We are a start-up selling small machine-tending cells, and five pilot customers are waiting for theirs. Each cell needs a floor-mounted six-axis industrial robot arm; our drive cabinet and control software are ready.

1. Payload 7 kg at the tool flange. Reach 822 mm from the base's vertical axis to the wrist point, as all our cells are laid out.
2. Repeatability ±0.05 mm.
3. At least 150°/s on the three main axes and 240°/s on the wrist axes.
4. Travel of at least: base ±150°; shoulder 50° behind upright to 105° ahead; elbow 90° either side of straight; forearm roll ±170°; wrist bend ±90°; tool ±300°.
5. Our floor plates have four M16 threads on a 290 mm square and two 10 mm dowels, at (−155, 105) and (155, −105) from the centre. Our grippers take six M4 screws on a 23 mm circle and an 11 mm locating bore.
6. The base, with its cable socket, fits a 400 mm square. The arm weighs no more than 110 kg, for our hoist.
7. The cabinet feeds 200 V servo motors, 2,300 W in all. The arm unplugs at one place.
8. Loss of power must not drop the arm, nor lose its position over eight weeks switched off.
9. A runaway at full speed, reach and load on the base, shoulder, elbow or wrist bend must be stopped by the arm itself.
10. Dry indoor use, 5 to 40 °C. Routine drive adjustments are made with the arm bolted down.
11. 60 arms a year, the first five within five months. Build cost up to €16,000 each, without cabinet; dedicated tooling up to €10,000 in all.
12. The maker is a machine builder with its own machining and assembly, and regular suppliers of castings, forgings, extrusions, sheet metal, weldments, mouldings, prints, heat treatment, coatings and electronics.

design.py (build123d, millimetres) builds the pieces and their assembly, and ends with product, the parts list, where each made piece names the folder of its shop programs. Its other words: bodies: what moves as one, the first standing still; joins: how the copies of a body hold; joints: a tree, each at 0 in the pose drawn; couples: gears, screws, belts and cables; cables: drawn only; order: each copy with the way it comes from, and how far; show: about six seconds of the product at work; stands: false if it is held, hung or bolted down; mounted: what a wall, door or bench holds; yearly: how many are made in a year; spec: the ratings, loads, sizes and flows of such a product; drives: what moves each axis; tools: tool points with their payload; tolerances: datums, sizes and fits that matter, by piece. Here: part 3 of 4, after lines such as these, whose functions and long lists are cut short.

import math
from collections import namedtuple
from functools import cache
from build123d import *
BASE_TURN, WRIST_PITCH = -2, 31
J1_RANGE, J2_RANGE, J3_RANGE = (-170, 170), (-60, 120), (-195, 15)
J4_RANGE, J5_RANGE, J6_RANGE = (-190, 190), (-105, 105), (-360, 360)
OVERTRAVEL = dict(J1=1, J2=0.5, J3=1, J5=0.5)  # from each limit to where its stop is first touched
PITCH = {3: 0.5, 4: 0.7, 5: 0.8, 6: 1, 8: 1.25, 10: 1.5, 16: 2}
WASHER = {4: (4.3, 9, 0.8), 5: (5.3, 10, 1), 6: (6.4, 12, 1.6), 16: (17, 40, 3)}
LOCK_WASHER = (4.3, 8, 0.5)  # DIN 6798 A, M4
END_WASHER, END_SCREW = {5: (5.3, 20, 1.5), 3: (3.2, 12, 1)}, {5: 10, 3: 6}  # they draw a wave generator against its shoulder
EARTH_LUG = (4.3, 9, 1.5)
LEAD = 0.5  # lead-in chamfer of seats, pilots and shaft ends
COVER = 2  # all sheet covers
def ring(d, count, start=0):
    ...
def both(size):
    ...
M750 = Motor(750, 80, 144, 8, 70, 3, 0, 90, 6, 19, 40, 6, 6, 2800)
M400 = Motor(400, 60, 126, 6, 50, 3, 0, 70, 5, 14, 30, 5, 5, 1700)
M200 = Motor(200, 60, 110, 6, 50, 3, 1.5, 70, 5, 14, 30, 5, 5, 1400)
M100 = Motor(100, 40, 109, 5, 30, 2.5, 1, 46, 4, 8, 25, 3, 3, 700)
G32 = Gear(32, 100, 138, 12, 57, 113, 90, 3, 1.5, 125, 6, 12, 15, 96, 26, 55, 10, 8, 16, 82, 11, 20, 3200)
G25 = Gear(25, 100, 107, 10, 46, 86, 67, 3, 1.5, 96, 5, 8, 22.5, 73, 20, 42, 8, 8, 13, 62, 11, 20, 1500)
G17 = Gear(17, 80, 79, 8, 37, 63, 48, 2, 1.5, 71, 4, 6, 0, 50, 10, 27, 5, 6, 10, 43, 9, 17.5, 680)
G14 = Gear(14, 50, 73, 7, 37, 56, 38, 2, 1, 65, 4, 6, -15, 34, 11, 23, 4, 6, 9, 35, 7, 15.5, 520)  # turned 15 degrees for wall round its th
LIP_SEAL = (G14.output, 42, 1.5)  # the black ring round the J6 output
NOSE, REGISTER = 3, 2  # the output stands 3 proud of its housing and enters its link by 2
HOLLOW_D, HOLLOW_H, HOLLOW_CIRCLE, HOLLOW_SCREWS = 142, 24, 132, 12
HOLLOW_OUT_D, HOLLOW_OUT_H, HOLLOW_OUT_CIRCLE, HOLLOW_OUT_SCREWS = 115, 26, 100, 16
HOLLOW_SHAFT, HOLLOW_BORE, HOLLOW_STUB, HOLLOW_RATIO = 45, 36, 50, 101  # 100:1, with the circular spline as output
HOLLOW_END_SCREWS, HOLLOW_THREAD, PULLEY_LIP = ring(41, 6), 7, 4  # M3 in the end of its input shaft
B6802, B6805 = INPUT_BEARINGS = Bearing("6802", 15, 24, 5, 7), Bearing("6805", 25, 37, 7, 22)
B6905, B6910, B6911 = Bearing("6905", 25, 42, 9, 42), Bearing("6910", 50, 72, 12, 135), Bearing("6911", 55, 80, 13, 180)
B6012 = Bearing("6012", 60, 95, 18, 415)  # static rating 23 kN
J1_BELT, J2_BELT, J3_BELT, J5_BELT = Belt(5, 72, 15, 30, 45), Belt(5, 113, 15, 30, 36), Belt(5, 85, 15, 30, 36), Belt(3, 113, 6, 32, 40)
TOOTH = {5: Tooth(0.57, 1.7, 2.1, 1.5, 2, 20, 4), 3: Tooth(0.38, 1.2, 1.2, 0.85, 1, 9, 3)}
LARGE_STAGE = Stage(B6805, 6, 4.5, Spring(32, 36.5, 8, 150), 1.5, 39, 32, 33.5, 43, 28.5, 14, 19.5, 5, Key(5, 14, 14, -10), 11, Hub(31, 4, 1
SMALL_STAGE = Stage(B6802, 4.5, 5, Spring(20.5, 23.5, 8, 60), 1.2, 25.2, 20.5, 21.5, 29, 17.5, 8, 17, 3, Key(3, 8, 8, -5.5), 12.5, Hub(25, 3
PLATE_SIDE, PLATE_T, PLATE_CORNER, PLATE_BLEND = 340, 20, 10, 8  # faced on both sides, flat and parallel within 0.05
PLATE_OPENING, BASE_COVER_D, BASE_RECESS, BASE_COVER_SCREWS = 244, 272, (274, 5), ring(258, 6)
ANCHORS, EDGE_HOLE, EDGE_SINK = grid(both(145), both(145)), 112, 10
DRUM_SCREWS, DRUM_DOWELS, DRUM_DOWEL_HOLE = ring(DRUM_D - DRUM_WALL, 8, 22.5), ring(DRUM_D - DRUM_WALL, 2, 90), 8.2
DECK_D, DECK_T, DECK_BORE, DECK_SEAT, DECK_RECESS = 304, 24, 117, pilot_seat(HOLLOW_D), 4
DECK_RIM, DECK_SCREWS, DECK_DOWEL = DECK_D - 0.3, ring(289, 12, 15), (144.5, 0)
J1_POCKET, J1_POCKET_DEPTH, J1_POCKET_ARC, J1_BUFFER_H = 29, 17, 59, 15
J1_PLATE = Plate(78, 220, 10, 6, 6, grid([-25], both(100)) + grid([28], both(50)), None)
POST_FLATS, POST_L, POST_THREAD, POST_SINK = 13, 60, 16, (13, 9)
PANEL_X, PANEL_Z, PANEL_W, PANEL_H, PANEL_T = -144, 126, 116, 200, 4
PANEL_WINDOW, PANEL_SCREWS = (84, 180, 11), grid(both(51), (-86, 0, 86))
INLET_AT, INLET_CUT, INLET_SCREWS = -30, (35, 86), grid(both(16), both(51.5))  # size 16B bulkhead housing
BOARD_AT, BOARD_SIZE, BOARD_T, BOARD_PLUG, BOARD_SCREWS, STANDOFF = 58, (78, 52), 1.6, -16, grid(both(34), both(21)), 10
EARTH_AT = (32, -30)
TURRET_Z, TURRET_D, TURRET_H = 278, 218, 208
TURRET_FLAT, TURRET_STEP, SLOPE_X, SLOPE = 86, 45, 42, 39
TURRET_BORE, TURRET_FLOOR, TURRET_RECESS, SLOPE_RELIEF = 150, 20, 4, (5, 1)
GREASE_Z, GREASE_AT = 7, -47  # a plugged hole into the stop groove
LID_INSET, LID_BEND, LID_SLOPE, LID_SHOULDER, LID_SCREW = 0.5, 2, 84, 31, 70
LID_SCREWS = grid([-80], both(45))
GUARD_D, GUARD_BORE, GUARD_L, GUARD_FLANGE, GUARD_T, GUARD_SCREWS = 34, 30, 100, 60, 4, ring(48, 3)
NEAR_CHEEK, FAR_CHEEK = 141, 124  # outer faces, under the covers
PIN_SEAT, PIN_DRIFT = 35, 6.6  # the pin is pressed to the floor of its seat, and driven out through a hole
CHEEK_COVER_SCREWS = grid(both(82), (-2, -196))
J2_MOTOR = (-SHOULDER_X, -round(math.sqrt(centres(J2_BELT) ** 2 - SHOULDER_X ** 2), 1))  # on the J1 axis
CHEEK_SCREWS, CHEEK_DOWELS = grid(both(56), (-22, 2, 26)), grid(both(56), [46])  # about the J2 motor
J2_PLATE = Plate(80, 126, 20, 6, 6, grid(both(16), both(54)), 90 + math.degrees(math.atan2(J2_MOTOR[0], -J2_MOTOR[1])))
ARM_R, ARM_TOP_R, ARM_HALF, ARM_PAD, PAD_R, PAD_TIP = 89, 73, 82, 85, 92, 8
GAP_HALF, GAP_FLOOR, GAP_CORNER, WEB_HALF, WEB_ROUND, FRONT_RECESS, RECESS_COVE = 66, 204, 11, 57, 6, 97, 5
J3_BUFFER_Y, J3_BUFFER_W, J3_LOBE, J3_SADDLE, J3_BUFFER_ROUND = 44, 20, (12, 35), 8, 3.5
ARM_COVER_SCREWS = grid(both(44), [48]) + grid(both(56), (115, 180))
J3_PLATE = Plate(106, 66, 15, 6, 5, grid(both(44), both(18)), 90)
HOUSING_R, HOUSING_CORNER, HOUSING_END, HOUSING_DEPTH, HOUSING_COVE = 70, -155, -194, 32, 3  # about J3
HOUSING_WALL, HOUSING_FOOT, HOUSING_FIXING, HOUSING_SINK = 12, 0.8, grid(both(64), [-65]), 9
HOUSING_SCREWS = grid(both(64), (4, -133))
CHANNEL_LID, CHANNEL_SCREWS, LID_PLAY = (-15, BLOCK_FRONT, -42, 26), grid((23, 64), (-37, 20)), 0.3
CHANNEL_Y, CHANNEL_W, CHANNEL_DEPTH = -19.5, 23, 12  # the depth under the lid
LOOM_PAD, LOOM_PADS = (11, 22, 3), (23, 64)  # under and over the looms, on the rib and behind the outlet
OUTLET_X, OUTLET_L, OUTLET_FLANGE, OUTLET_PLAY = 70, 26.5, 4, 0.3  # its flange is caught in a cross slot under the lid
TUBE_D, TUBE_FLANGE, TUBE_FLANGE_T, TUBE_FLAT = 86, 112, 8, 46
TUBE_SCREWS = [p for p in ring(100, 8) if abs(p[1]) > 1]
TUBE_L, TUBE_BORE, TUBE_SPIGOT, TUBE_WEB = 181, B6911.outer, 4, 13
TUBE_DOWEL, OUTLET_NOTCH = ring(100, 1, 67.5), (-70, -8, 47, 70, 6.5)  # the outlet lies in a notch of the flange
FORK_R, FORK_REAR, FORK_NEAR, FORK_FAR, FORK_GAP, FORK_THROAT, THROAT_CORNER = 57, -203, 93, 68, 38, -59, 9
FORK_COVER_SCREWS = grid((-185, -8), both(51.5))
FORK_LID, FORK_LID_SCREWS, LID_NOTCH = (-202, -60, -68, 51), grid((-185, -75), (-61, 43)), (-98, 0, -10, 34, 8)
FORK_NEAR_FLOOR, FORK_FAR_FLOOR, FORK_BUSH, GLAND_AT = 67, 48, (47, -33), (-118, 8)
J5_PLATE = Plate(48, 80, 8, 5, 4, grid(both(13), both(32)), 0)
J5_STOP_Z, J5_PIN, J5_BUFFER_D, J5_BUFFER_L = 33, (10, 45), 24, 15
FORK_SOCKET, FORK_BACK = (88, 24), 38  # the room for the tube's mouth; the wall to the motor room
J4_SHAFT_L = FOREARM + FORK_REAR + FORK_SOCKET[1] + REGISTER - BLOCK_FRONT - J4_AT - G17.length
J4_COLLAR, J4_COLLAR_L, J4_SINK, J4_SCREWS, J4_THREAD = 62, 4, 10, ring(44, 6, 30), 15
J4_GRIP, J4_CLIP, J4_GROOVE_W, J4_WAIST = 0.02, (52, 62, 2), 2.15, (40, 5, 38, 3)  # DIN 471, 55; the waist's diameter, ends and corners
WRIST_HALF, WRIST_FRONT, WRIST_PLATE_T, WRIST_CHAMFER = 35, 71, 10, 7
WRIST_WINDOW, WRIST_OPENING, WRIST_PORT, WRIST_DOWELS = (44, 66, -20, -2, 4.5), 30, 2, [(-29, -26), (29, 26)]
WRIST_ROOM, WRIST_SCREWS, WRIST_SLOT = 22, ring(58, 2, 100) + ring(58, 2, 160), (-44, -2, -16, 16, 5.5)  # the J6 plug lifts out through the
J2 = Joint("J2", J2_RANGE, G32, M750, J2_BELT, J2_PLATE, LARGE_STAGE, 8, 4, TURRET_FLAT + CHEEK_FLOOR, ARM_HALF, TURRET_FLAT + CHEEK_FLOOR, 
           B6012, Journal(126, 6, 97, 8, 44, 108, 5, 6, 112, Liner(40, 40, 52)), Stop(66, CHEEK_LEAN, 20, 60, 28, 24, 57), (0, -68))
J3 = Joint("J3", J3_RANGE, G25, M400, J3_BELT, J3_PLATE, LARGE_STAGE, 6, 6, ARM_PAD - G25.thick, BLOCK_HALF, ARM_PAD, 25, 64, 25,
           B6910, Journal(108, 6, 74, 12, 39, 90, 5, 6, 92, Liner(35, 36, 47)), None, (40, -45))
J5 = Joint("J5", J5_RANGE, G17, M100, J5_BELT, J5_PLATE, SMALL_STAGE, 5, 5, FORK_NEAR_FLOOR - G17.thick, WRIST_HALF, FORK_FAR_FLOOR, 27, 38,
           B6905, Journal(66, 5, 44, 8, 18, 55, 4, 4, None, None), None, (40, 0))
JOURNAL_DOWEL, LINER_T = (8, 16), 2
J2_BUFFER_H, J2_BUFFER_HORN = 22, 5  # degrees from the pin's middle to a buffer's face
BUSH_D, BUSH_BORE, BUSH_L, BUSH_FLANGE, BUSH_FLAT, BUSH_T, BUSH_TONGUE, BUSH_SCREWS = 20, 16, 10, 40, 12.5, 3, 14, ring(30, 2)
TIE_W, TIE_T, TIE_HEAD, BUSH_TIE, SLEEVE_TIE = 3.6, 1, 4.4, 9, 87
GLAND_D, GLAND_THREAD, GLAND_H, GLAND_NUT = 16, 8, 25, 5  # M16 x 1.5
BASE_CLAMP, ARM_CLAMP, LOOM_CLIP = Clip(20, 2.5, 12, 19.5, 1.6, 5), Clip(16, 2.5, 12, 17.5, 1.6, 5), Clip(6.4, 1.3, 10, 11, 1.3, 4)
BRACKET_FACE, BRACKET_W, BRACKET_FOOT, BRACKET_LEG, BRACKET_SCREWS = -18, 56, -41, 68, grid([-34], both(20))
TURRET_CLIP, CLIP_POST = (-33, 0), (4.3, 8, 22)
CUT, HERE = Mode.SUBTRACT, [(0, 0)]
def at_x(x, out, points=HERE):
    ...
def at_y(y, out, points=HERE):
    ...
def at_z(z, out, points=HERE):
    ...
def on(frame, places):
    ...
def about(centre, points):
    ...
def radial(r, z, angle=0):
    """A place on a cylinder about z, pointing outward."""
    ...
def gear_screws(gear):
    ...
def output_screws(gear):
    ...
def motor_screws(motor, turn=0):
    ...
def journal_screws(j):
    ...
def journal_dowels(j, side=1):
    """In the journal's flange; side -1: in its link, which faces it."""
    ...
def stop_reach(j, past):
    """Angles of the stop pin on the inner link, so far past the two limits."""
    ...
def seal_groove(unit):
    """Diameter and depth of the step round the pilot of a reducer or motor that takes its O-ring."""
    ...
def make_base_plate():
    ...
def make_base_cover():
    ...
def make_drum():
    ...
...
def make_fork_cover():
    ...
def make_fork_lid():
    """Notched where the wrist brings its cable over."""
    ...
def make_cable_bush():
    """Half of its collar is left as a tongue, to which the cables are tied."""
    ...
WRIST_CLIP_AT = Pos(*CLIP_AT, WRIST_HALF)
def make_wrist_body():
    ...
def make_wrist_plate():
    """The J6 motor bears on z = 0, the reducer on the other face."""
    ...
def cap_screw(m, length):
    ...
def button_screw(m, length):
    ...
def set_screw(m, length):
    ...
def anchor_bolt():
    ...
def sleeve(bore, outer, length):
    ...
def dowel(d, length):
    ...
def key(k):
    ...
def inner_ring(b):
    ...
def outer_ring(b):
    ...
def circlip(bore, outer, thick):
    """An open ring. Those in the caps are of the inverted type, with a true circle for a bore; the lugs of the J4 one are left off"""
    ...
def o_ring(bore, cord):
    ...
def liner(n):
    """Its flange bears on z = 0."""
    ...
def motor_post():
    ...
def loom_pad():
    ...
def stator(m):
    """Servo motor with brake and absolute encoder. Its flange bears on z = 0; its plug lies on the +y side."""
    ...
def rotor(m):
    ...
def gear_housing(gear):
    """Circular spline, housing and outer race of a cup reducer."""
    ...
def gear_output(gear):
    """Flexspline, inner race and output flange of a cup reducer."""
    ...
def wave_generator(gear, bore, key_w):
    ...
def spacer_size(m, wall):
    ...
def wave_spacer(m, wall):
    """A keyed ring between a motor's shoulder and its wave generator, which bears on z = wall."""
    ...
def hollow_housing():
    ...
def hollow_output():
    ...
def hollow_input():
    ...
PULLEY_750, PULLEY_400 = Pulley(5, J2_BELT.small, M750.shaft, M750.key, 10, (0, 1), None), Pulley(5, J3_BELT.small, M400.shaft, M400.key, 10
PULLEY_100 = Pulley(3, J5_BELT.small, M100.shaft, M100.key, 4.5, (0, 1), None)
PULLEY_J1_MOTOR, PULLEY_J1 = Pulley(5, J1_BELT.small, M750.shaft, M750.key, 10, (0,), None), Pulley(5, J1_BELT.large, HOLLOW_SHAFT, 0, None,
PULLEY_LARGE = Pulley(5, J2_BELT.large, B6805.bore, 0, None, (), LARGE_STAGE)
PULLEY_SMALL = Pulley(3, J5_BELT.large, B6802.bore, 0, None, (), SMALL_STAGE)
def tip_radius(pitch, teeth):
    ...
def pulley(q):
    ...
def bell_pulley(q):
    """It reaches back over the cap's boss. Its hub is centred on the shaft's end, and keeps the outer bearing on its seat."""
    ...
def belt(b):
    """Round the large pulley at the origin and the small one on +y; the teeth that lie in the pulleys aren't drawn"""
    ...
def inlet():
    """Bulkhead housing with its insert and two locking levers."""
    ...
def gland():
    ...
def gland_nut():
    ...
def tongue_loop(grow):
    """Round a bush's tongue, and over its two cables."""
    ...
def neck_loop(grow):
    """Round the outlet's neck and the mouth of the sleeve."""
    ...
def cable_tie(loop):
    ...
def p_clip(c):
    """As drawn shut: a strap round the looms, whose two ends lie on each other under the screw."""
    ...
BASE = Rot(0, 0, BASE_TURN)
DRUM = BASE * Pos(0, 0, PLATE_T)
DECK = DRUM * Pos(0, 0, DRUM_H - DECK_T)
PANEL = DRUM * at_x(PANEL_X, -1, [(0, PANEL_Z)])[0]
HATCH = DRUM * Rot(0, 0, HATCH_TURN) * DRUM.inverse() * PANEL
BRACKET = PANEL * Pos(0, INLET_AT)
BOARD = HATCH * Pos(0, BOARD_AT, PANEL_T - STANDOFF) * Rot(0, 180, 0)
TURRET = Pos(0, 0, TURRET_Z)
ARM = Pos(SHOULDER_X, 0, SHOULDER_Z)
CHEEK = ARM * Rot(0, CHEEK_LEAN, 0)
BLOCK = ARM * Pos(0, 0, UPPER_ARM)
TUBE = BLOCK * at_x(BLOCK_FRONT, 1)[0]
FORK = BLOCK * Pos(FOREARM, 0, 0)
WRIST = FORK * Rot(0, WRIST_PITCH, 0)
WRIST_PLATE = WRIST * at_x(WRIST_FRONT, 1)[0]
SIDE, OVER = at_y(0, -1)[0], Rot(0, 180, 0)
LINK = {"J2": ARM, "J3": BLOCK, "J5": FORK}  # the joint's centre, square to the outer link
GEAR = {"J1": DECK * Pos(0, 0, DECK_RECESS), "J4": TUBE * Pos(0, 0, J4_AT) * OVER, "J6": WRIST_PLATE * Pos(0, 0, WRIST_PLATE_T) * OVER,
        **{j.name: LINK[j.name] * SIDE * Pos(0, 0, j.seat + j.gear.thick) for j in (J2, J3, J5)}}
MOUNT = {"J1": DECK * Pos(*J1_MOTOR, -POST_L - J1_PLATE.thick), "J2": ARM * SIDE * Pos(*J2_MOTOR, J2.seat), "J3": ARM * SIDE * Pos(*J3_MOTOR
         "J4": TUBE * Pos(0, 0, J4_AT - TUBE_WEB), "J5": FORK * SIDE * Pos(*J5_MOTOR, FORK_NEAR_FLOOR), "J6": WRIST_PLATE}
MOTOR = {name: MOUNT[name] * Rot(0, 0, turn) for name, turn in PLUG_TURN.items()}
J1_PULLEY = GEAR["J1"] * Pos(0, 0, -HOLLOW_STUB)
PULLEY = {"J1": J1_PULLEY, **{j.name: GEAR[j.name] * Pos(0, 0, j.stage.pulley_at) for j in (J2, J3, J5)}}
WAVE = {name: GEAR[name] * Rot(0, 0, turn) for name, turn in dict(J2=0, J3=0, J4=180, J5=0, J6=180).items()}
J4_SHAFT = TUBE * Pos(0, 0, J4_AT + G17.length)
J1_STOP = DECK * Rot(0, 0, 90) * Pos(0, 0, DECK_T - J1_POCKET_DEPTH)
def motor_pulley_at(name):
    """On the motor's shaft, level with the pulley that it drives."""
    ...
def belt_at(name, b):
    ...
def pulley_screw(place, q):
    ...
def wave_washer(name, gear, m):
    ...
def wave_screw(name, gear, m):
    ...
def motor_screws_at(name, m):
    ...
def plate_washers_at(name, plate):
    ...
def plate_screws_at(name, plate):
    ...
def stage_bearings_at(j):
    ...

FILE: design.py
def stage_clip(j):
    return stage_bearings_at(j)[0] * Pos(0, 0, -j.stage.clip) * circlip(j.stage.clip_bore, j.stage.groove, j.stage.clip)


def stage_spacer(j):
    return stage_bearings_at(j)[0] * Pos(0, 0, j.stage.bearing.width) * sleeve(j.stage.bearing.bore + 0.1, j.stage.collar, j.stage.gap)


def stage_spring(j):
    return stage_bearings_at(j)[0] * Pos(0, 0, j.stage.bearing.width) * sleeve(j.stage.spring.bore, j.stage.spring.outer, j.stage.gap)


def pulley_pin(j):
    hub = j.stage.hub
    return GEAR[j.name] * at_z(shaft_end(j.stage) + hub.pin - hub.pin_l, 1, hub_pin(hub))[0] * dowel(hub.pin, hub.pin_l)


def pulley_screws(j):
    hub = j.stage.hub
    return [at * button_screw(hub.screw, hub.length) for at in on(GEAR[j.name], at_z(hub_seat(hub), 1, hub_screws(hub)))]


def far_side(frame, y, points=HERE):
    return on(frame, at_y(y, 1, points))


def journal_dowels_at(j, frame):
    return far_side(frame, j.floor + j.journal.thick - JOURNAL_DOWEL[1], journal_dowels(j, -1))


def j2_buffers_at():
    floor, (first, last) = J2.stop.depth - J2.face, stop_reach(J2, OVERTRAVEL["J2"])
    return [ARM * SIDE * Rot(0, 0, -first) * Pos(0, 0, floor) * OVER, ARM * SIDE * Rot(0, 0, -last) * Pos(0, 0, floor - J2_BUFFER_H)]


def clip_screw_at(place, clip):
    return clip_screw(place, clip, clip.foot)


def seal_at(place, unit):
    return place * Pos(0, 0, seal_groove(unit)[1] / 2) * o_ring(unit.pilot, unit.cord)


def cap_seal_at(j):
    bore, _, depth = cap_seal(j.gear)
    return GEAR[j.name] * Pos(0, 0, depth / 2) * o_ring(bore, j.gear.cord)


def covers_at(frame, near, far):
    return [frame * SIDE * Pos(0, 0, near), frame * SIDE * Pos(0, 0, -far - COVER)]


def cover_screws_at(frame, near, far, points):
    return on(frame, at_y(-near - COVER, -1, points) + at_y(far + COVER, 1, points))


HOUSING_OUT = ARM_PAD + HOUSING_DEPTH
CLAMPS = [CHEEK * CHEEK_CLAMP_AT, ARM * ARM_CLAMP_AT]
CLIPS = [TURRET * TURRET_CLIP_AT * Pos(0, 0, CLIP_POST[2]), WRIST * WRIST_CLIP_AT]
CHANNEL, OUTLET, BUSH, GLAND = BLOCK * Pos(0, 0, LID_SEAT), BLOCK * OUTLET_AT, FORK * FORK_BUSH_AT, FORK * Pos(*GLAND_AT, FORK_R + COVER)

if __name__ == "__main__":
    shoulder_cover, elbow_housing, elbow_cover, fork_cover = make_shoulder_cover(), make_elbow_housing(), make_elbow_cover(), make_fork_cover()
    post, pad, input_shaft = motor_post(), loom_pad(), make_input_shaft()
    j1_buffer, j2_buffer, j3_buffer, j5_buffer = make_j1_buffer(), make_j2_buffer(), make_j3_buffer(), make_j5_buffer()
    assembly = Compound(children=[
        BASE * make_base_plate(),  # Base plate-1
        BASE * Pos(0, 0, BASE_RECESS[1] - COVER) * make_base_cover(),  # Base cover-1
        *[at * button_screw(4, 8) for at in on(BASE, at_z(BASE_RECESS[1] - COVER, -1, BASE_COVER_SCREWS))],  # Base cover screw
        *[at * sleeve(*WASHER[16]) for at in on(BASE, at_z(PLATE_T, 1, ANCHORS))],  # Anchor washer
        *[at * anchor_bolt() for at in on(BASE, at_z(PLATE_T + WASHER[16][2], 1, ANCHORS))],  # Anchor bolt
        DRUM * make_drum(),  # Drum-1
        *[at * dowel(8, 24) for at in on(DRUM, at_z(-12, 1, DRUM_DOWELS))],  # Drum dowel
        *[at * cap_screw(8, 25) for at in on(BASE, at_z(9, -1, DRUM_SCREWS))],  # Drum screw
        DECK * make_deck(),  # Deck-1
        *[at * cap_screw(6, 30) for at in on(DECK, at_z(DECK_T - 7, 1, DECK_SCREWS))],  # Deck screw
        DECK * Pos(*DECK_DOWEL, -10) * dowel(6, 16),  # Deck dowel-1
        J1_STOP * make_j1_stop_slider(),  # J1 stop slider-1
        *[at * j1_buffer for at in (J1_STOP, J1_STOP * Pos(0, 0, J1_BUFFER_H) * OVER)],  # J1 buffer
        PANEL * make_connector_panel(),  # Connector panel-1
        HATCH * make_service_panel(),  # Service panel-1
        *[at * button_screw(4, 10) for panel in (PANEL, HATCH) for at in on(panel, at_z(PANEL_T, 1, PANEL_SCREWS))],  # Panel screw
        PANEL * Pos(0, INLET_AT, PANEL_T) * inlet(),  # Connector-1
        *[at * cap_screw(4, 8) for at in on(PANEL, at_z(PANEL_T + 4, 1, about((0, INLET_AT), INLET_SCREWS)))],  # Connector screw
        PANEL * at_z(0, -1, [EARTH_AT])[0] * sleeve(*EARTH_LUG),  # Earth lug-1
        PANEL * at_z(-EARTH_LUG[2], -1, [EARTH_AT])[0] * sleeve(*LOCK_WASHER),  # Earth lock washer-1
        PANEL * at_z(-EARTH_LUG[2] - LOCK_WASHER[2], -1, [EARTH_AT])[0] * cap_screw(4, 6),  # Earth screw-1
        BRACKET * make_harness_bracket(),  # Harness bracket-1

        *[at * cap_screw(4, 8) for at in on(BRACKET, at_z(-PANEL_T, -1, BRACKET_SCREWS))],  # Bracket screw
        BRACKET * BRACKET_CLAMP_AT * p_clip(BASE_CLAMP),  # Harness clamp-1
        clip_screw_at(BRACKET * BRACKET_CLAMP_AT, BASE_CLAMP) * cap_screw(5, 8),  # Harness clamp screw-1
        *[at * sleeve(3, STANDOFF_D, STANDOFF) for at in on(HATCH, at_z(PANEL_T, -1, PANEL_STANDOFFS))],  # Standoff
        BOARD * make_battery_board(),  # Battery board-1
        *[at * button_screw(3, 6) for at in on(BOARD, at_z(BOARD_T, 1, BOARD_SCREWS))],  # Board screw

        GEAR["J1"] * hollow_housing(),  # J1 reducer housing-1
        Pos(GEAR["J1"].position) * hollow_output(),  # J1 reducer output-1
        GEAR["J1"] * hollow_input(),  # J1 wave generator-1
        *[at * cap_screw(5, 35) for at in on(GEAR["J1"], at_z(-HOLLOW_H, -1, ring(HOLLOW_CIRCLE, HOLLOW_SCREWS, 15)))],  # J1 reducer screw
        J1_PULLEY * pulley(PULLEY_J1),  # J1 input pulley-1
        *[at * cap_screw(3, 10) for at in on(J1_PULLEY, at_z(-PULLEY_LIP, -1, HOLLOW_END_SCREWS))],  # J1 pulley screw
        MOUNT["J1"] * make_j1_motor_plate(),  # J1 motor plate-1
        *[at * post for at in on(MOUNT["J1"], at_z(J1_PLATE.thick, 1, J1_PLATE.ears))],  # Motor post
        *[at * cap_screw(6, 20) for at in on(MOUNT["J1"], at_z(0, -1, J1_PLATE.ears))],  # Post screw
        *[at * sleeve(*WASHER[6]) for at in on(DECK, at_z(DECK_T - POST_SINK[1], 1, J1_POSTS))],  # J1 plate washer
        *[at * cap_screw(6, 30) for at in on(DECK, at_z(DECK_T - POST_SINK[1] + WASHER[6][2], 1, J1_POSTS))],  # J1 plate screw
        MOTOR["J1"] * stator(M750),  # J1 motor-1
        MOTOR["J1"] * rotor(M750),  # J1 rotor-1
        *[at * cap_screw(6, 14) for at in motor_screws_at("J1", M750)],  # J1 motor screw
        motor_pulley_at("J1") * pulley(PULLEY_J1_MOTOR),  # J1 motor pulley-1
        pulley_screw(motor_pulley_at("J1"), PULLEY_J1_MOTOR),  # J1 motor set screw-1
        belt_at("J1", J1_BELT) * belt(J1_BELT),  # J1 belt-1

        TURRET * make_turret(),  # Turret-1
        *[at * cap_screw(5, 25) for at in on(TURRET, at_z(TURRET_FLOOR, 1, ring(HOLLOW_OUT_CIRCLE, HOLLOW_OUT_SCREWS)))],  # Turret screw
        TURRET * radial(TURRET_D / 2 - 1, GREASE_Z, GREASE_AT) * set_screw(6, 6),  # Grease plug-1
        TURRET * Pos(0, 0, TURRET_FLOOR) * make_cable_tube(),  # Cable tube-1
        *[at * cap_screw(4, 12) for at in on(TURRET, at_z(TURRET_FLOOR + GUARD_T, 1, GUARD_SCREWS))],  # Cable tube screw
        TURRET * make_turret_lid(),  # Turret lid-1
        *[at * button_screw(4, 8) for at in on(TURRET, [*at_z(TURRET_H + COVER, 1, LID_SCREWS), Location(SLOPE_FACE) * Pos(LID_SCREW, 0, COVER)])],  # Lid screw
        CHEEK * make_drive_cheek(),  # Drive cheek-1
        CHEEK * make_cable_cheek(),  # Cable cheek-1
        *[at * dowel(8, 20) for out in both(1) for at in on(ARM, at_y(out * (TURRET_FLAT - 11), out, about(J2_MOTOR, CHEEK_DOWELS)))],  # Cheek dowel
        *[at * cap_screw(8, 25) for out in both(1) for at in on(ARM, at_y(out * J2.floor, out, about(J2_MOTOR, CHEEK_SCREWS)))],  # Cheek screw
        *[at * shoulder_cover for at in covers_at(CHEEK, NEAR_CHEEK, FAR_CHEEK)],  # Shoulder cover
        *[at * button_screw(5, 10) for at in cover_screws_at(CHEEK, NEAR_CHEEK, FAR_CHEEK, CHEEK_COVER_SCREWS)],  # Shoulder cover screw

        GEAR["J2"] * gear_housing(G32),  # J2 reducer housing-1
        GEAR["J2"] * gear_output(G32),  # J2 reducer output-1
        WAVE["J2"] * wave_generator(G32, LARGE_STAGE.wave, LARGE_STAGE.key.w),  # J2 wave generator-1
        wave_washer("J2", G32, LARGE_STAGE.end),  # J2 wave washer-1
        wave_screw("J2", G32, LARGE_STAGE.end),  # J2 wave screw-1
        *[at * cap_screw(10, 30) for at in far_side(ARM, -J2.back, output_screws(G32))],  # J2 output screw
        cap_seal_at(J2),  # J2 O-ring-1
        GEAR["J2"] * make_j2_input_cap(),  # J2 input cap-1
        *[at * cap_screw(6, 25) for at in on(GEAR["J2"], at_z(J2.rim, 1, gear_screws(G32)))],  # J2 reducer screw
        PULLEY["J2"] * bell_pulley(PULLEY_LARGE),  # J2 input pulley-1
        pulley_pin(J2),  # J2 pulley pin-1
        *pulley_screws(J2),  # J2 pulley screw
        MOUNT["J2"] * make_j2_motor_plate(),  # J2 motor plate-1
        *[at * sleeve(*WASHER[6]) for at in plate_washers_at("J2", J2_PLATE)],  # J2 plate washer
        *[at * cap_screw(6, 16) for at in plate_screws_at("J2", J2_PLATE)],  # J2 plate screw
        MOTOR["J2"] * stator(M750),  # J2 motor-1
        MOTOR["J2"] * rotor(M750),  # J2 rotor-1
        *[at * cap_screw(6, 14) for at in motor_screws_at("J2", M750)],  # J2 motor screw
        motor_pulley_at("J2") * pulley(PULLEY_750),  # J2 motor pulley-1
        pulley_screw(motor_pulley_at("J2"), PULLEY_750),  # J2 motor set screw-1
        belt_at("J2", J2_BELT) * belt(J2_BELT),  # J2 belt-1
        far_side(CHEEK, J2.floor)[0] * make_j2_journal(),  # J2 journal-1
        far_side(CHEEK, J2.floor + J2.journal.thick)[0] * liner(J2.journal),  # J2 liner-1
        *[at * cap_screw(5, 16) for at in far_side(CHEEK, J2.floor + J2.journal.thick, journal_screws(J2))],  # J2 journal screw
        *[at * dowel(*JOURNAL_DOWEL) for at in journal_dowels_at(J2, CHEEK)],  # J2 journal dowel
        far_side(ARM, J2.face - B6012.width)[0] * inner_ring(B6012),  # J2 support inner ring-1
        far_side(ARM, J2.face - B6012.width)[0] * outer_ring(B6012),  # J2 support outer ring-1
        far_side(CHEEK, TURRET_FLAT + PIN_SEAT - J2.stop.length, [(0, J2.stop.r)])[0] * dowel(J2.stop.pin, J2.stop.length),  # J2 stop pin-1
        *[at * j2_buffer for at in j2_buffers_at()],  # J2 buffer

        ARM * make_upper_arm(),  # Upper arm-1
        ARM * at_x(-WEB_HALF, -1)[0] * make_arm_cover(),  # Arm cover-1
        *[at * button_screw(4, 8) for at in on(ARM, at_x(-WEB_HALF - COVER, -1, ARM_COVER_SCREWS))],  # Arm cover screw
        *[BLOCK * SIDE * turn * Pos(0, 0, ARM_PAD) * elbow_housing for turn in (Rot(0, 0, 0), OVER)],  # Elbow housing
        *[at * cap_screw(4, 30) for out in both(1) for at in on(BLOCK, at_y(out * (HOUSING_OUT - HOUSING_SINK), out, HOUSING_FIXING))],  # Housing screw
        *[at * elbow_cover for at in covers_at(BLOCK, HOUSING_OUT, HOUSING_OUT)],  # Elbow cover
        *[at * button_screw(4, 40) for at in cover_screws_at(BLOCK, HOUSING_OUT, HOUSING_OUT, HOUSING_SCREWS)],  # Elbow cover screw

        GEAR["J3"] * gear_housing(G25),  # J3 reducer housing-1
        GEAR["J3"] * gear_output(G25),  # J3 reducer output-1
        WAVE["J3"] * wave_generator(G25, LARGE_STAGE.wave, LARGE_STAGE.key.w),  # J3 wave generator-1
        wave_washer("J3", G25, LARGE_STAGE.end),  # J3 wave washer-1
        wave_screw("J3", G25, LARGE_STAGE.end),  # J3 wave screw-1
        *[at * cap_screw(8, 25) for at in far_side(BLOCK, -J3.back, output_screws(G25))],  # J3 output screw
        cap_seal_at(J3),  # J3 O-ring-1
        GEAR["J3"] * make_j3_input_cap(),  # J3 input cap-1
        *[at * cap_screw(5, 25) for at in on(GEAR["J3"], at_z(J3.rim, 1, gear_screws(G25)))],  # J3 reducer screw
        PULLEY["J3"] * bell_pulley(PULLEY_LARGE),  # J3 input pulley-1
        pulley_pin(J3),  # J3 pulley pin-1
        *pulley_screws(J3),  # J3 pulley screw
        MOUNT["J3"] * make_j3_motor_plate(),  # J3 motor plate-1
        *[at * sleeve(*WASHER[5]) for at in plate_washers_at("J3", J3_PLATE)],  # J3 plate washer
        *[at * cap_screw(5, 16) for at in plate_screws_at("J3", J3_PLATE)],  # J3 plate screw
        MOTOR["J3"] * stator(M400),  # J3 motor-1
        MOTOR["J3"] * rotor(M400),  # J3 rotor-1
        *[at * cap_screw(5, 12) for at in motor_screws_at("J3", M400)],  # J3 motor screw
        motor_pulley_at("J3") * pulley(PULLEY_400),  # J3 motor pulley-1
        pulley_screw(motor_pulley_at("J3"), PULLEY_400),  # J3 motor set screw-1
        belt_at("J3", J3_BELT) * belt(J3_BELT),  # J3 belt-1
        far_side(BLOCK, J3.floor)[0] * make_j3_journal(),  # J3 journal-1
        far_side(BLOCK, J3.floor + J3.journal.thick)[0] * liner(J3.journal),  # J3 liner-1
        *[at * cap_screw(5, 16) for at in far_side(BLOCK, J3.floor + J3.journal.thick, journal_screws(J3))],  # J3 journal screw
        *[at * dowel(*JOURNAL_DOWEL) for at in journal_dowels_at(J3, BLOCK)],  # J3 journal dowel
        far_side(BLOCK, J3.face - B6910.width)[0] * inner_ring(B6910),  # J3 support inner ring-1
        far_side(BLOCK, J3.face - B6910.width)[0] * outer_ring(B6910),  # J3 support outer ring-1
        *[at * j3_buffer for at in on(ARM, J3_BUFFERS_AT)],  # J3 buffer
        *[at * Pos(0, 0, J3_SADDLE) * button_screw(5, 16) for at in on(ARM, J3_BUFFERS_AT)],  # Buffer screw

        *[GEAR[name] * input_shaft for name in ("J2", "J3")],  # Input shaft
        *[GEAR[name] * key_place(LARGE_STAGE.key) * key(LARGE_STAGE.key) for name in ("J2", "J3")],  # Wave key
        *[at * inner_ring(B6805) for j in (J2, J3) for at in stage_bearings_at(j)],  # Input inner ring
        *[at * outer_ring(B6805) for j in (J2, J3) for at in stage_bearings_at(j)],  # Input outer ring
        *[stage_spacer(j) for j in (J2, J3)],  # Input spacer
        *[stage_spring(j) for j in (J2, J3)],  # Input wave spring
        *[stage_clip(j) for j in (J2, J3)],  # Input circlip

        BLOCK * make_elbow_block(),  # Elbow block-1
        TUBE * make_forearm_tube(),  # Forearm tube-1
        *[at * cap_screw(6, 20) for at in on(TUBE, at_z(TUBE_FLANGE_T, 1, TUBE_SCREWS))],  # Tube screw
        TUBE * Pos(*TUBE_DOWEL[0], -6) * dowel(4, 10),  # Tube dowel-1
        MOTOR["J4"] * stator(M200),  # J4 motor-1
        MOTOR["J4"] * rotor(M200),  # J4 rotor-1
        *[at * cap_screw(5, 16) for at in motor_screws_at("J4", M200)],  # J4 motor screw
        GEAR["J4"] * gear_housing(G17),  # J4 reducer housing-1
        GEAR["J4"] * gear_output(G17),  # J4 reducer output-1
        WAVE["J4"] * wave_generator(G17, M200.shaft, M200.key),  # J4 wave generator-1
        MOTOR["J4"] * wave_spacer(M200, TUBE_WEB),  # J4 wave spacer-1
        wave_washer("J4", G17, M200.end),  # J4 wave washer-1
        wave_screw("J4", G17, M200.end),  # J4 wave screw-1
        seal_at(GEAR["J4"], M200),  # J4 O-ring-1
        seal_at(MOTOR["J4"], M200),  # J4 motor O-ring-1
        *[at * cap_screw(4, 16) for at in on(GEAR["J4"], at_z(-G17.thick, -1, gear_screws(G17)))],  # J4 reducer screw
        J4_SHAFT * make_j4_shaft(),  # J4 shaft-1
        J4_SHAFT * Pos(0, 0, J4_SEAT) * inner_ring(B6911),  # J4 support inner ring-1
        J4_SHAFT * Pos(0, 0, J4_SEAT) * outer_ring(B6911),  # J4 support outer ring-1
        J4_SHAFT * Pos(0, 0, J4_SEAT - J4_CLIP[2]) * circlip(*J4_CLIP),  # J4 circlip-1
        *[at * cap_screw(5, 60) for at in on(J4_SHAFT, at_z(J4_SHAFT_L - J4_SINK, 1, output_screws(G17)))],  # J4 output screw
        *[at * cap_screw(6, 25) for at in on(FORK, at_x(FORK_REAR + FORK_BACK, 1, J4_SCREWS))],  # Fork screw

        FORK * make_fork(),  # Fork-1
        FORK * Pos(0, 0, FORK_R) * make_fork_lid(),  # Fork lid-1
        GLAND * gland(),  # Cable gland-1
        GLAND * Pos(0, 0, -COVER - GLAND_NUT) * gland_nut(),  # Gland nut-1
        *[at * button_screw(4, 8) for at in on(FORK, at_z(FORK_R + COVER, 1, FORK_LID_SCREWS))],  # Fork lid screw
        *[at * fork_cover for at in covers_at(FORK, FORK_NEAR, FORK_FAR)],  # Fork cover
        *[at * button_screw(4, 8) for at in cover_screws_at(FORK, FORK_NEAR, FORK_FAR, FORK_COVER_SCREWS)],  # Fork cover screw
        GEAR["J5"] * gear_housing(G17),  # J5 reducer housing-1
        WRIST * FORK.inverse() * GEAR["J5"] * gear_output(G17),  # J5 reducer output-1
        WAVE["J5"] * wave_generator(G17, SMALL_STAGE.wave, SMALL_STAGE.key.w),  # J5 wave generator-1
        wave_washer("J5", G17, SMALL_STAGE.end),  # J5 wave washer-1
        wave_screw("J5", G17, SMALL_STAGE.end),  # J5 wave screw-1
        *[at * cap_screw(5, 12) for at in far_side(WRIST, -J5.back, output_screws(G17))],  # J5 output screw
        cap_seal_at(J5),  # J5 O-ring-1
        GEAR["J5"] * make_j5_input_cap(),  # J5 input cap-1
        *[at * cap_screw(4, 20) for at in on(GEAR["J5"], at_z(J5.rim, 1, gear_screws(G17)))],  # J5 reducer screw
        GEAR["J5"] * make_wrist_shaft(),  # Wrist shaft-1
        GEAR["J5"] * key_place(SMALL_STAGE.key) * key(SMALL_STAGE.key),  # Wrist key-1
        *[at * inner_ring(B6802) for at in stage_bearings_at(J5)],  # Wrist inner ring
        *[at * outer_ring(B6802) for at in stage_bearings_at(J5)],  # Wrist outer ring
        stage_spacer(J5),  # Wrist spacer-1
        stage_spring(J5),  # Wrist wave spring-1
        stage_clip(J5),  # Wrist circlip-1
        PULLEY["J5"] * bell_pulley(PULLEY_SMALL),  # J5 input pulley-1
        pulley_pin(J5),  # J5 pulley pin-1
        *pulley_screws(J5),  # J5 pulley screw
        MOUNT["J5"] * make_j5_motor_plate(),  # J5 motor plate-1
        *[at * sleeve(*WASHER[4]) for at in plate_washers_at("J5", J5_PLATE)],  # J5 plate washer
        *[at * cap_screw(4, 12) for at in plate_screws_at("J5", J5_PLATE)],  # J5 plate screw
        MOTOR["J5"] * stator(M100),  # J5 motor-1
        MOTOR["J5"] * rotor(M100),  # J5 rotor-1
        *[at * cap_screw(4, 10) for at in motor_screws_at("J5", M100)],  # J5 motor screw
        motor_pulley_at("J5") * pulley(PULLEY_100),  # J5 motor pulley-1
        pulley_screw(motor_pulley_at("J5"), PULLEY_100),  # J5 motor set screw-1
        belt_at("J5", J5_BELT) * belt(J5_BELT),  # J5 belt-1
        far_side(FORK, J5.floor)[0] * make_j5_journal(),  # J5 journal-1
        *[at * cap_screw(4, 12) for at in far_side(FORK, J5.floor + J5.journal.thick, journal_screws(J5))],  # J5 journal screw
        far_side(FORK, J5.face - B6905.width)[0] * inner_ring(B6905),  # J5 support inner ring-1
        far_side(FORK, J5.face - B6905.width)[0] * outer_ring(B6905),  # J5 support outer ring-1
        *[at * dowel(*J5_PIN) for at in far_side(FORK, -FORK_NEAR_FLOOR, j5_stops())],  # J5 stop pin
        *[at * j5_buffer for at in far_side(FORK, -FORK_GAP, j5_stops())],  # J5 buffer

        WRIST * make_wrist_body(),  # Wrist body-1
        WRIST_PLATE * make_wrist_plate(),  # Wrist plate-1
        *[at * dowel(3, 10) for at in on(WRIST_PLATE, at_z(-5, 1, WRIST_DOWELS))],  # Wrist dowel
        *[at * cap_screw(4, 12) for at in on(WRIST_PLATE, at_z(WRIST_PLATE_T - 5, 1, WRIST_SCREWS))],  # Wrist plate screw
        MOTOR["J6"] * stator(M100),  # J6 motor-1
        MOTOR["J6"] * rotor(M100),  # J6 rotor-1
        *[at * cap_screw(4, 12) for at in motor_screws_at("J6", M100)],  # J6 motor screw
        GEAR["J6"] * gear_housing(G14),  # J6 reducer housing-1
        GEAR["J6"] * gear_output(G14),  # J6 reducer output-1
        GEAR["J6"] * Pos(0, 0, NOSE - G14.length + LEAD) * sleeve(*LIP_SEAL),  # J6 lip seal-1
        WAVE["J6"] * wave_generator(G14, M100.shaft, M100.key),  # J6 wave generator-1
        MOTOR["J6"] * wave_spacer(M100, WRIST_PLATE_T),  # J6 wave spacer-1
        wave_washer("J6", G14, M100.end),  # J6 wave washer-1
        wave_screw("J6", G14, M100.end),  # J6 wave screw-1
        seal_at(GEAR["J6"], G14),  # J6 O-ring-1
        seal_at(MOTOR["J6"], M100),  # J6 motor O-ring-1
        *[at * cap_screw(4, 16) for at in on(GEAR["J6"], at_z(-G14.thick, -1, gear_screws(G14)))],  # J6 reducer screw

        CHANNEL * make_channel_lid(),  # Channel lid-1
        *[at * button_screw(4, 8) for at in on(CHANNEL, at_z(COVER, 1, CHANNEL_SCREWS))],  # Channel lid screw
        *[CHANNEL * Pos(x, CHANNEL_Y, z) * pad for z in (LOOM_PAD[2] - CHANNEL_DEPTH, 0) for x in LOOM_PADS],  # Loom pad
        OUTLET * make_loom_outlet(),  # Loom outlet-1
        OUTLET * Pos(0, 0, SLEEVE_TIE - OUTLET_X) * Rot(0, 0, 90) * cable_tie(neck_loop),  # Elbow cable tie-1
        BUSH * make_cable_bush(),  # Cable bush-1
        *[at * button_screw(3, 8) for at in on(BUSH, at_z(BUSH_T, 1, BUSH_SCREWS))],  # Bush screw
        BUSH * Pos(0, 0, BUSH_TIE) * cable_tie(tongue_loop),  # Fork cable tie-1
        clip_screw(TURRET * TURRET_CLIP_AT, LOOM_CLIP) * sleeve(*CLIP_POST),  # Clip post-1
        *[at * p_clip(LOOM_CLIP) for at in CLIPS],  # Cable clip
        clip_screw_at(CLIPS[0], LOOM_CLIP) * cap_screw(4, 35),  # Clip post screw-1
        clip_screw_at(CLIPS[1], LOOM_CLIP) * button_screw(4, 8),  # Clip screw-1
        *[at * p_clip(ARM_CLAMP) for at in CLAMPS],  # Cable clamp
        *[clip_screw_at(at, ARM_CLAMP) * cap_screw(5, 10) for at in CLAMPS],  # Clamp screw
    ])


# ================================================================ the product
PAINT, ALU, URETHANE = "#f0f0ea paint", "aluminium 6061-T6", "TPU"
pieces, joins, joints, couples, drives = {}, [], [], [], []
bodies = {name: [] for name in ("base", "turret", "upper arm", "elbow", "fork", "wrist", "flange")}
X, Y, Z = Vector(1, 0, 0), Vector(0, 1, 0), Vector(0, 0, 1)


def axis_of(place):
    return Plane(place).z_dir


def made(material, finish):
    return {"material": material, "finish": finish}


def bought(name, finish=None, material=None, grams=None, **more):
    return {"bought": name, **{k: v for k, v in dict(finish=finish, material=material, grams=grams).items() if v}, **more}


def cap(m, length):
    return bought(f"ISO4762 M{m}x{length}", "zinc steel")


def button(m, length):
    return bought(f"ISO7380 M{m}x{length}", "stainless steel")


def grub(m):
    return bought(f"ISO4026 M{m}x{m + 1}")


def female(places, m, depth):
    return [{"male": False, "d": m, "pitch": PITCH[m], "from": at.position, "to": (at * Pos(0, 0, -depth)).position} for at in places]


def take(body, name, piece, count=1):
    """Enters the next copies of a piece on a body, and gives their names."""
    pieces.setdefault(name, piece if "bought" in piece else {"folder": name.lower().replace(" ", "_"), **piece})
    had = sum(copy.rpartition("-")[0] == name for copies in bodies.values() for copy in copies)
    copies = [f"{name}-{had + k + 1}" for k in range(count)]
    bodies.setdefault(body, []).extend(copies)
    return copies


def put(copies, way=None, travel=0):
    return {"put": copies, "from": way, "travel": travel} if way else {"put": copies}


def group(name, steps, way, travel):
    return [{"group": name, "steps": steps}, put(["@" + name], way, travel)]


def join(copies, other, how):
    joins.extend([copy, other, how] for copy in copies)
    return copies


def hinge(name, on_body, moves, place, axis, span=None):
    joints.append({"name": name, "type": "hinge", "on": on_body, "moves": moves, "at": place.position, "axis": axis, **({"range": span} if span else {})})


def servo(name, body, m, ratio, rated, peak):
    """A motor on its link, with its rotor on a hinge of its own."""
    kind = f"AC servo motor {m.watts} W 200 V with shaft seal, 24 V brake and absolute encoder"
    copies = take(body, f"{name} motor", bought(kind, "black paint", "aluminium", 0.8 * m.grams))
    copies += take(f"{name} rotor", f"{name} rotor", bought(kind, "steel", "steel", 0.2 * m.grams, threads=female(at_z(m.reach, 1), m.end, 2 * m.end)))
    hinge(f"{name} rotor", body, f"{name} rotor", MOTOR[name], axis_of(MOTOR[name]))
    drives.append({"joint": name, "by": copies, "rated": rated, "peak": peak, "speed": 5 * int(4500 * 6 / ratio / 5), "brake": True})
    return copies


def cup_reducer(name, body, moved, spun, gear, bore):
    """Housing and output; wave generator. One on a belted shaft centres itself, through the coupling in its hub."""
    generator = "wave generator with Oldham coupling," if name in LINK else "one-piece wave generator"
    kind = f"strain wave reducer, housed cup type, size {gear.size}, {gear.ratio}:1, {generator} bored and keyed to order for a shaft of {bore}"
    share = gear_output(gear).volume / (gear_output(gear).volume + gear_housing(gear).volume)
    unit = take(body, f"{name} reducer housing", bought(kind, "#8a7a64 steel" if gear is G14 else "steel", "steel", 0.9 * gear.grams * (1 - share)))
    unit += take(moved, f"{name} reducer output", bought(kind, "steel", "steel", 0.9 * gear.grams * share,
                                                         threads=female(at_z(-gear.length, -1, output_screws(gear)), gear.out_screw, gear.out_depth)))
    if gear is G14:
        unit += take(body, f"{name} lip seal", bought(kind, "black rubber", "rubber NBR"))
    return unit, take(spun, f"{name} wave generator", bought(kind, "steel", "steel", 0.1 * gear.grams))


def wave_steps(name, spun, wave, m, way):
    washer = bought("end washer {} x {} x {}".format(*END_WASHER[m]), "zinc steel", "steel")
    return [put(wave, way, 50), put(take(spun, f"{name} wave washer", washer), way, 15), put(take(spun, f"{name} wave screw", button(m, END_SCREW[m])), way, 20)]


def pulley_kind(q):
    return f"timing pulley HTD {q.pitch}M, {q.teeth} teeth, {('plain', 'one flange', 'flanged')[len(q.flanges)]}, bore {q.bore}"


def pulley_steps(name, body, q, place, way):
    t, r = TOOTH[q.pitch], tip_radius(q.pitch, q.teeth)
    wheel = take(body, f"{name} pulley", bought(pulley_kind(q) + " with keyway", "aluminium", "aluminium", threads=female([radial(r, q.screw_z)], t.screw, r - q.bore / 2)))
    return [put(wheel, way, 35), put(take(body, f"{name} set screw", grub(t.screw)), Plane(place).x_dir, 30)]


def motor_steps(name, body, m, plate, q, screw, rating):
    """A motor, its plate and its pulley, put together on the bench."""
    out = axis_of(MOUNT[name])
    return [put(take(body, f"{name} motor plate", made("mild steel S235", "blackened steel"))),
            put(servo(name, body, m, *rating), -out, 50),
            put(take(body, f"{name} motor screw", cap(m.screw, screw), len(motor_screws(m))), -out, m.length),
            *pulley_steps(f"{name} motor", f"{name} rotor", q, motor_pulley_at(name), out)]


def belt_on(name, body, b):
    copies = take(body, f"{name} belt", bought(f"timing belt HTD {b.pitch * b.teeth}-{b.pitch}M-{b.width}", "black rubber", "rubber"))
    couples.append({"follows": f"{name} rotor", "drive": f"{name} input", "between": [f"{name} motor pulley-1", f"{name} input pulley-1"], "belt": copies[0]})
    return copies


def bearing_rings(prefix, b, inner_body, outer_body):
    # All are sealed on both sides (2RS): those of the input shafts keep the grease in the reducers.
    kind = bought(f"BEARING {b.name}") if b in INPUT_BEARINGS else bought(f"ball bearing {b.name}-2RS C3, {b.bore} x {b.outer} x {b.width}", "steel", "steel", b.grams / 2)
    return take(inner_body, f"{prefix} inner ring", kind) + take(outer_body, f"{prefix} outer ring", kind)


def seal(name, body, bore, cord):
    return take(body, f"{name} O-ring", bought(f"ORING {bore}x{cord}"))


def stop_pins(name, body, wall, size, count=1):
    pin = bought("hardened dowel pin ISO 8734 {}x{}".format(*size), "steel", "bearing steel 100Cr6")
    return put(join(take(body, f"{name} stop pin", pin, count), wall, "press"), -Y, size[1] + 30)

def journal_unit(j, body, moved):
    """A journal gets its bearing and its liner on the bench."""
    stub, rings, b = take(body, f"{j.name} journal", made("steel C45", "blackened steel")), bearing_rings(f"{j.name} support", j.bearing, body, moved), j.journal.liner
    join(rings[:1], stub[0], "press")
    steps = [put(stub), put(rings, -Y, 20)]
    if b:
        bush = bought(f"flanged plastic bush {b.bore} x {j.journal.bore} x {b.length}", "white plastic", "POM")
        steps.append(put(join(take(body, f"{j.name} liner", bush), stub[0], "press"), Y, 45))
    return steps


def input_stage(j, body, wave):
    """Built on the bench: the shaft gets its bearings and slides into the cap, and then takes wave generator and pulley."""
    name, spun, stage, hub, spring, k = j.name, f"{j.name} input", j.stage, j.stage.hub, j.stage.spring, j.stage.key
    prefix, key_name, q = ("Input", "Wave key", PULLEY_LARGE) if stage is LARGE_STAGE else ("Wrist", "Wrist key", PULLEY_SMALL)
    lid, shaft = take(body, f"{name} input cap", made(ALU, "aluminium")), take(spun, f"{prefix} shaft", made("steel C45", "steel"))
    rings = [bearing_rings(prefix, stage.bearing, spun, body) for _ in range(2)]
    join([r[0] for r in rings], shaft[0], "press")
    spacer = take(spun, f"{prefix} spacer", bought(f"spacer ring {stage.bearing.bore} x {stage.collar} x {stage.gap}", "steel", "steel"))
    preload = take(body, f"{prefix} wave spring", bought(f"crest-to-crest wave spring {spring.bore} x {spring.outer}, free length {spring.free}, {spring.newtons} N at {stage.gap}",
                                                         "blackened steel", "spring steel"))
    clip = take(body, f"{prefix} circlip", bought(f"inverted circlip without lugs JV {stage.bearing.outer} x {stage.clip}", "blackened steel", "spring steel", flexible=True))
    key = take(spun, key_name, bought(f"parallel key DIN 6885 A {k.w}x{k.w}x{k.length}", "steel", "steel"))
    pin = take(spun, f"{name} pulley pin", bought(f"ISO2338 {hub.pin}x{hub.pin_l}"))
    on_shaft = [put(shaft), *[put(part, -Y, 30) for part in (rings[0], spacer, preload, rings[1], join(pin, shaft[0], "press"))]]
    return [put(lid), *group(f"{name} shaft unit", on_shaft, Y, 45), put(join(clip, lid[0], "snap"), Y, 30), put(join(key, shaft[0], "press"), X, 10),
            *wave_steps(name, spun, wave, stage.end, Y),
            put(take(spun, f"{spun} pulley", bought(pulley_kind(q) + ", hub finished to order", "aluminium", "aluminium")), -Y, 35),
            put(take(spun, f"{name} pulley screw", button(hub.screw, hub.length), hub.count), -Y, 20),
            put(seal(name, body, cap_seal(j.gear)[0], j.gear.cord), Y, 30)]


def journal_steps(j, body, moved, length, wall):
    """The reducer is tight and carries the inner link. The journal finds its place on the bearing, is screwed down, and then reamed and pinned."""
    steps = [*group(f"{j.name} journal unit", journal_unit(j, body, moved), Y, 80),
             put(take(body, f"{j.name} journal screw", cap(j.journal.screw, length), j.journal.count), Y, 50)]
    if j.journal.dowels:
        dowels = take(body, f"{j.name} journal dowel", bought("ISO2338 {}x{}".format(*JOURNAL_DOWEL)), 2)
        steps.append(put(join(join(dowels, wall, "press"), f"{j.name} journal-1", "press"), Y, 50))
    return steps


def side_joint(j, body, moved, span, lengths, rating, wall, wall_steps=()):
    """J2, J3 or J5, once its inner link stands in the outer one. wall: the copy that carries the journal."""
    name, spun, gear = j.name, f"{j.name} input", j.gear
    output_l, journal_l, reducer_l, motor_l, plate_l = lengths
    hinge(name, body, moved, LINK[name], Y, span)
    hinge(spun, body, spun, GEAR[name], Y)
    unit, wave = cup_reducer(name, body, moved, spun, gear, j.stage.wave)
    couples.append({"follows": spun, "drive": name, "ratio": -gear.ratio, "between": [wave[0], unit[1]], "unit": True})
    motor_pulley = {M750: PULLEY_750, M400: PULLEY_400, M100: PULLEY_100}[j.motor]
    return [put(unit, -Y, 120),
            put(take(moved, f"{name} output screw", cap(gear.out_screw, output_l), gear.out_count), Y, 200),
            *group(f"{name} input stage", input_stage(j, body, wave), -Y, 80),
            put(take(body, f"{name} reducer screw", cap(gear.screw, reducer_l), gear.count), -Y, 60),
            *wall_steps,
            *journal_steps(j, body, moved, journal_l, wall),
            *group(f"{name} motor unit", motor_steps(name, body, j.motor, j.plate, motor_pulley, motor_l, rating), -Y, 220),
            put(take(body, f"{name} plate washer", bought(f"ISO7089 M{j.plate.screw}"), 4), -Y, 50),
            put(take(body, f"{name} plate screw", cap(j.plate.screw, plate_l), 4), -Y, 60),
            {"put": belt_on(name, body, j.belt), "in_place": "wound"}]  # an endless belt: it is slid on while the motor plate is slack


def inline_joint(name, body, moved, gear, m, wall, span, motor_l, rating):
    """J4 or J6, on the two faces of one wall: the steps of the motor, and those of the reducer."""
    out, spun = axis_of(MOTOR[name]), f"{name} rotor"
    hinge(name, body, moved, GEAR[name], out, span)
    motor = servo(name, body, m, *rating)
    unit, wave = cup_reducer(name, body, moved, spun, gear, m.shaft)
    couples.append({"follows": spun, "drive": name, "ratio": -gear.ratio, "between": [wave[0], unit[1]], "unit": True})
    spacer = take(spun, f"{name} wave spacer", bought("spacer ring with keyway {} x {} x {}".format(*spacer_size(m, wall)), "steel", "steel"))
    sealed = [put(motor), put(seal(f"{name} motor", body, m.pilot, m.cord), out, 40)]
    hub = [put(spacer, out, 40), *wave_steps(name, spun, wave, m.end, out)]
    screws = put(take(body, f"{name} motor screw", cap(m.screw, motor_l), len(motor_screws(m))), -out, 140)
    bench, after = (sealed + hub, []) if gear.cup < m.pilot else (sealed, hub)  # a wave generator that passes the pilot goes on at the bench
    return [*group(f"{name} motor unit", bench, -out, 190), screws, *after], [
        put(seal(name, body, max(gear.pilot, m.pilot), gear.cord), out, 110), put(unit, out, 140),
        put(take(body, f"{name} reducer screw", cap(gear.screw, 16), gear.count), out, 110)]


def covers(body, name, m, length):
    return [step for way in (-Y, Y) for step in (put(take(body, name, made("aluminium 5052-H32", PAINT)), way, 20),
                                                 put(take(body, f"{name} screw", button(m, length), 4), way, 50))]


def buffers(body, name):
    return take(body, f"{name} buffer", made(URETHANE, "black rubber"), 2)


def clamp(c):
    return bought(f"rubber-lined P-clip DIN 3016, {c.bore} x {c.width}", "zinc steel", "steel with EPDM lining")


def clamp_steps(body, way):
    return [put(take(body, "Cable clamp", clamp(ARM_CLAMP)), way, 100), put(take(body, "Clamp screw", cap(ARM_CLAMP.screw, 10)), way, 100)]


def tie(body):
    return take(body, f"{body.capitalize()} cable tie", bought(f"cable tie {TIE_W} x 140", "black plastic", "PA6", flexible=True))


def loom_pads(seat):
    return join(take("elbow", "Loom pad", bought("EPDM pad {} x {} x {}".format(*LOOM_PAD), "black rubber", "rubber"), len(LOOM_PADS)), seat, "glue")


def clip_step(body, way, travel):
    return put(take(body, "Cable clip", bought(f"P-clip {LOOM_CLIP.bore} x {LOOM_CLIP.width}", "black plastic", "PA6")), way, travel)


J1_KIND, REAR, FAR, HAND = "strain wave reducer, hollow shaft type, size 32, 100:1", axis_of(PANEL), axis_of(HATCH), axis_of(WRIST_PLATE)
hinge("J1", "base", "turret", TURRET, Z, [limit + BASE_TURN for limit in J1_RANGE])
hinge("J1 input", "base", "J1 input", GEAR["J1"], Z)
couples.append({"follows": "J1 input", "drive": "J1", "ratio": HOLLOW_RATIO, "between": ["J1 wave generator-1", "J1 reducer output-1"], "unit": True})
j4_motor, j4_reducer = inline_joint("J4", "elbow", "fork", G17, M200, TUBE_WEB, J4_RANGE, 16, (80, 29, 56))
j6_motor, j6_reducer = inline_joint("J6", "wrist", "flange", G14, M100, WRIST_PLATE_T, J6_RANGE, 12, (50, 7, 23))
j4_bearing = bearing_rings("J4 support", B6911, "fork", "elbow")
join(j4_bearing[:1], "J4 shaft-1", "press")
j4_clip = join(take("fork", "J4 circlip", bought(f"circlip DIN 471 {B6911.bore} x {J4_CLIP[2]}", "blackened steel", "spring steel", flexible=True)), "J4 shaft-1", "snap")
j5_buffers = [join([copy], f"J5 stop pin-{k + 1}", "glue")[0] for k, copy in enumerate(buffers("fork", "J5"))]

# Every screw and set screw goes in with medium thread locker.
# The looms are made and tested on the bench, with their motor plugs and crimp contacts. Each is fed in from its motor's end, before the clamps,
# lids and covers, and its contacts click into the connector's modules. The J2 loom is laid and clipped before its motor goes in.
order = [
    put(take("base", "Base plate", made("mild steel S235", PAINT))),
    put(join(take("base", "Drum dowel", bought("ISO2338 8x24"), 2), "Base plate-1", "press"), Z, 30),
    *group("drum", [put(take("base", "Drum", made(ALU, PAINT))), put(join(take("base", "Deck dowel", bought("ISO2338 6x16")), "Drum-1", "press"), Z, 45)], Z, 30),
    put(take("base", "Drum screw", cap(8, 25), len(DRUM_SCREWS)), -Z, 40),
    put(take("base", "Base cover", made("aluminium 5052-H32", "aluminium")), -Z, 15),
    put(take("base", "Base cover screw", button(4, 8), len(BASE_COVER_SCREWS)), -Z, 15),
    put(take("base", "Anchor washer", bought("clamping washer 17 x 40 x 3", "zinc steel", "steel"), 4), Z, 10),
    put(take("base", "Anchor bolt", bought("hexagon floor bolt M16", "zinc steel", "steel"), 4), Z, 60),
    *group("deck", [
        put(take("base", "Deck", made(ALU, PAINT))),
        put(take("base", "J1 reducer housing", bought(J1_KIND, "steel", "steel", 1200))
            + take("turret", "J1 reducer output", bought(J1_KIND, "steel", "steel", 1300, threads=female(at_z(HOLLOW_OUT_H, 1, ring(HOLLOW_OUT_CIRCLE, HOLLOW_OUT_SCREWS)), 5, 11)))
            + take("J1 input", "J1 wave generator", bought(J1_KIND, "steel", "steel", 600, threads=female(at_z(-HOLLOW_STUB, -1, HOLLOW_END_SCREWS), 3, HOLLOW_THREAD))), -Z, 40),
        put(take("base", "J1 reducer screw", cap(5, 35), HOLLOW_SCREWS), -Z, 45),
        put(take("J1 input", "J1 input pulley", bought(pulley_kind(PULLEY_J1) + ", hub finished to order", "aluminium", "aluminium")), -Z, 35),
        put(take("J1 input", "J1 pulley screw", cap(3, 10), len(HOLLOW_END_SCREWS)), -Z, 20),
        put(belt_on("J1", "base", J1_BELT), -Z, 30),
        *group("J1 motor unit", [
            *motor_steps("J1", "base", M750, J1_PLATE, PULLEY_J1_MOTOR, 14, (HOLLOW_RATIO * J1_BELT.large / J1_BELT.small, 178, 433)),
            put(take("base", "Motor post", bought(f"hexagon spacer M6 x {POST_L}, {POST_FLATS} across flats, both ends tapped", "zinc steel", "steel",
                                                  threads=female([*at_z(0, -1), *at_z(POST_L, 1)], 6, POST_THREAD)), 4), Z, 20),
            put(take("base", "Post screw", cap(6, 20), 4), -Z, 30)], -Z, 70),
        put(take("base", "J1 plate washer", bought("ISO7089 M6"), 4), Z, 20),
        put(take("base", "J1 plate screw", cap(6, 30), 4), Z, 45)], Z, 260),
    put(take("base", "Deck screw", cap(6, 30), len(DECK_SCREWS)), Z, 45),
    put(join(buffers("base", "J1"), "Deck-1", "rests"), Z, 25),
    put(join(take("base", "J1 stop slider", made("alloy steel 42CrMo4", "blackened steel")), "Deck-1", "rests"), Z, 25),
    *group("turret", [
        put(take("turret", "Turret", made(ALU, PAINT))),
        put(take("turret", "Grease plug", bought("ISO4026 M6x6", "blackened steel")), axis_of(radial(1, 0, GREASE_AT)), 20),
        *[put(join(take("turret", "Cheek dowel", bought("ISO2338 8x20"), 2), "Turret-1", "press"), way, 20) for way in (-Y, Y)]], Z, 30),
    put(take("turret", "Turret screw", cap(5, 25), HOLLOW_OUT_SCREWS), Z, 230),
    put(take("turret", "Cable tube", made("acetal (POM)", "white plastic")), Z, 300),
    put(take("turret", "Cable tube screw", cap(4, 12), len(GUARD_SCREWS)), Z, 210),
    put(take("turret", "Clip post", bought("spacer sleeve {} x {} x {}".format(*CLIP_POST), "aluminium", "aluminium")), Z, 200),
    clip_step("turret", Z, 200),
    put(take("turret", "Clip post screw", cap(4, 35)), Z, 210),
    put(take("turret", "Drive cheek", made(ALU, PAINT)), -Y, 40),
    put(take("turret", "Cheek screw", cap(8, 25), len(CHEEK_SCREWS)), -Y, 70),
    *group("upper arm", [put(take("upper arm", "Upper arm", made(ALU, PAINT))), put(join(buffers("upper arm", "J2"), "Upper arm-1", "glue"), Y, 30),
                         put(buffers("upper arm", "J3"), X, 100), put(take("upper arm", "Buffer screw", button(5, 16), 2), Z, 30)], Z, 190),
    *side_joint(J2, "turret", "upper arm", J2_RANGE, (30, 16, 25, 14, 16), (120, 178, 433), "Cable cheek-1", [
        *group("far cheek", [put(take("turret", "Cable cheek", made(ALU, PAINT))), stop_pins("J2", "turret", "Cable cheek-1", (J2.stop.pin, J2.stop.length))], Y, 50),
        put(take("turret", "Cheek screw", cap(8, 25), len(CHEEK_SCREWS)), Y, 70)]),
    *group("elbow", [put(take("elbow", "Elbow block", made(ALU, PAINT))), put(join(take("elbow", "Tube dowel", bought("ISO2338 4x10")), "Elbow block-1", "press"), X, 15)], Z, 150),
    *side_joint(J3, "upper arm", "elbow", J3_RANGE, (25, 16, 25, 12, 16), (120, 87, 204), "Upper arm-1"),
    *group("forearm", [
        put(take("elbow", "Forearm tube", made(ALU, PAINT))), *j4_motor, *j4_reducer,
        *group("J4 shaft unit", [put(take("fork", "J4 shaft", made("steel C45", "blackened steel"))), put(j4_bearing, -X, 65), put(j4_clip, -X, 55)], X, 80),
        put(take("fork", "J4 output screw", cap(G17.out_screw, 60), G17.out_count), X, 80)], X, 60),
    put(take("elbow", "Tube screw", cap(6, 20), len(TUBE_SCREWS)), X, 30),
    *group("fork", [put(take("fork", "Fork", made(ALU, PAINT))), put(take("fork", "Cable bush", made("acetal (POM)", "black plastic")), -X, 15),
                    put(take("fork", "Bush screw", button(3, 8), len(BUSH_SCREWS)), -X, 25),
                    stop_pins("J5", "fork", "Fork-1", J5_PIN, 2), put(j5_buffers, Y, 20)], X, 40),
    put(take("fork", "Fork screw", cap(6, 25), len(J4_SCREWS)), X, 280),
    *group("wrist", [put(take("wrist", "Wrist body", made(ALU, PAINT))),
                     put(join(take("wrist", "Wrist dowel", bought("ISO2338 3x10"), 2), "Wrist body-1", "press"), HAND, 12)], X, 110),
    *side_joint(J5, "fork", "wrist", [limit - WRIST_PITCH for limit in J5_RANGE], (12, 12, 20, 10, 12), (100, 22, 56), "Fork-1"),
    *group("hand", [put(take("wrist", "Wrist plate", made(ALU, PAINT))), *j6_motor], HAND, 130),
    put(take("wrist", "Wrist plate screw", cap(4, 12), len(WRIST_SCREWS)), HAND, 30),
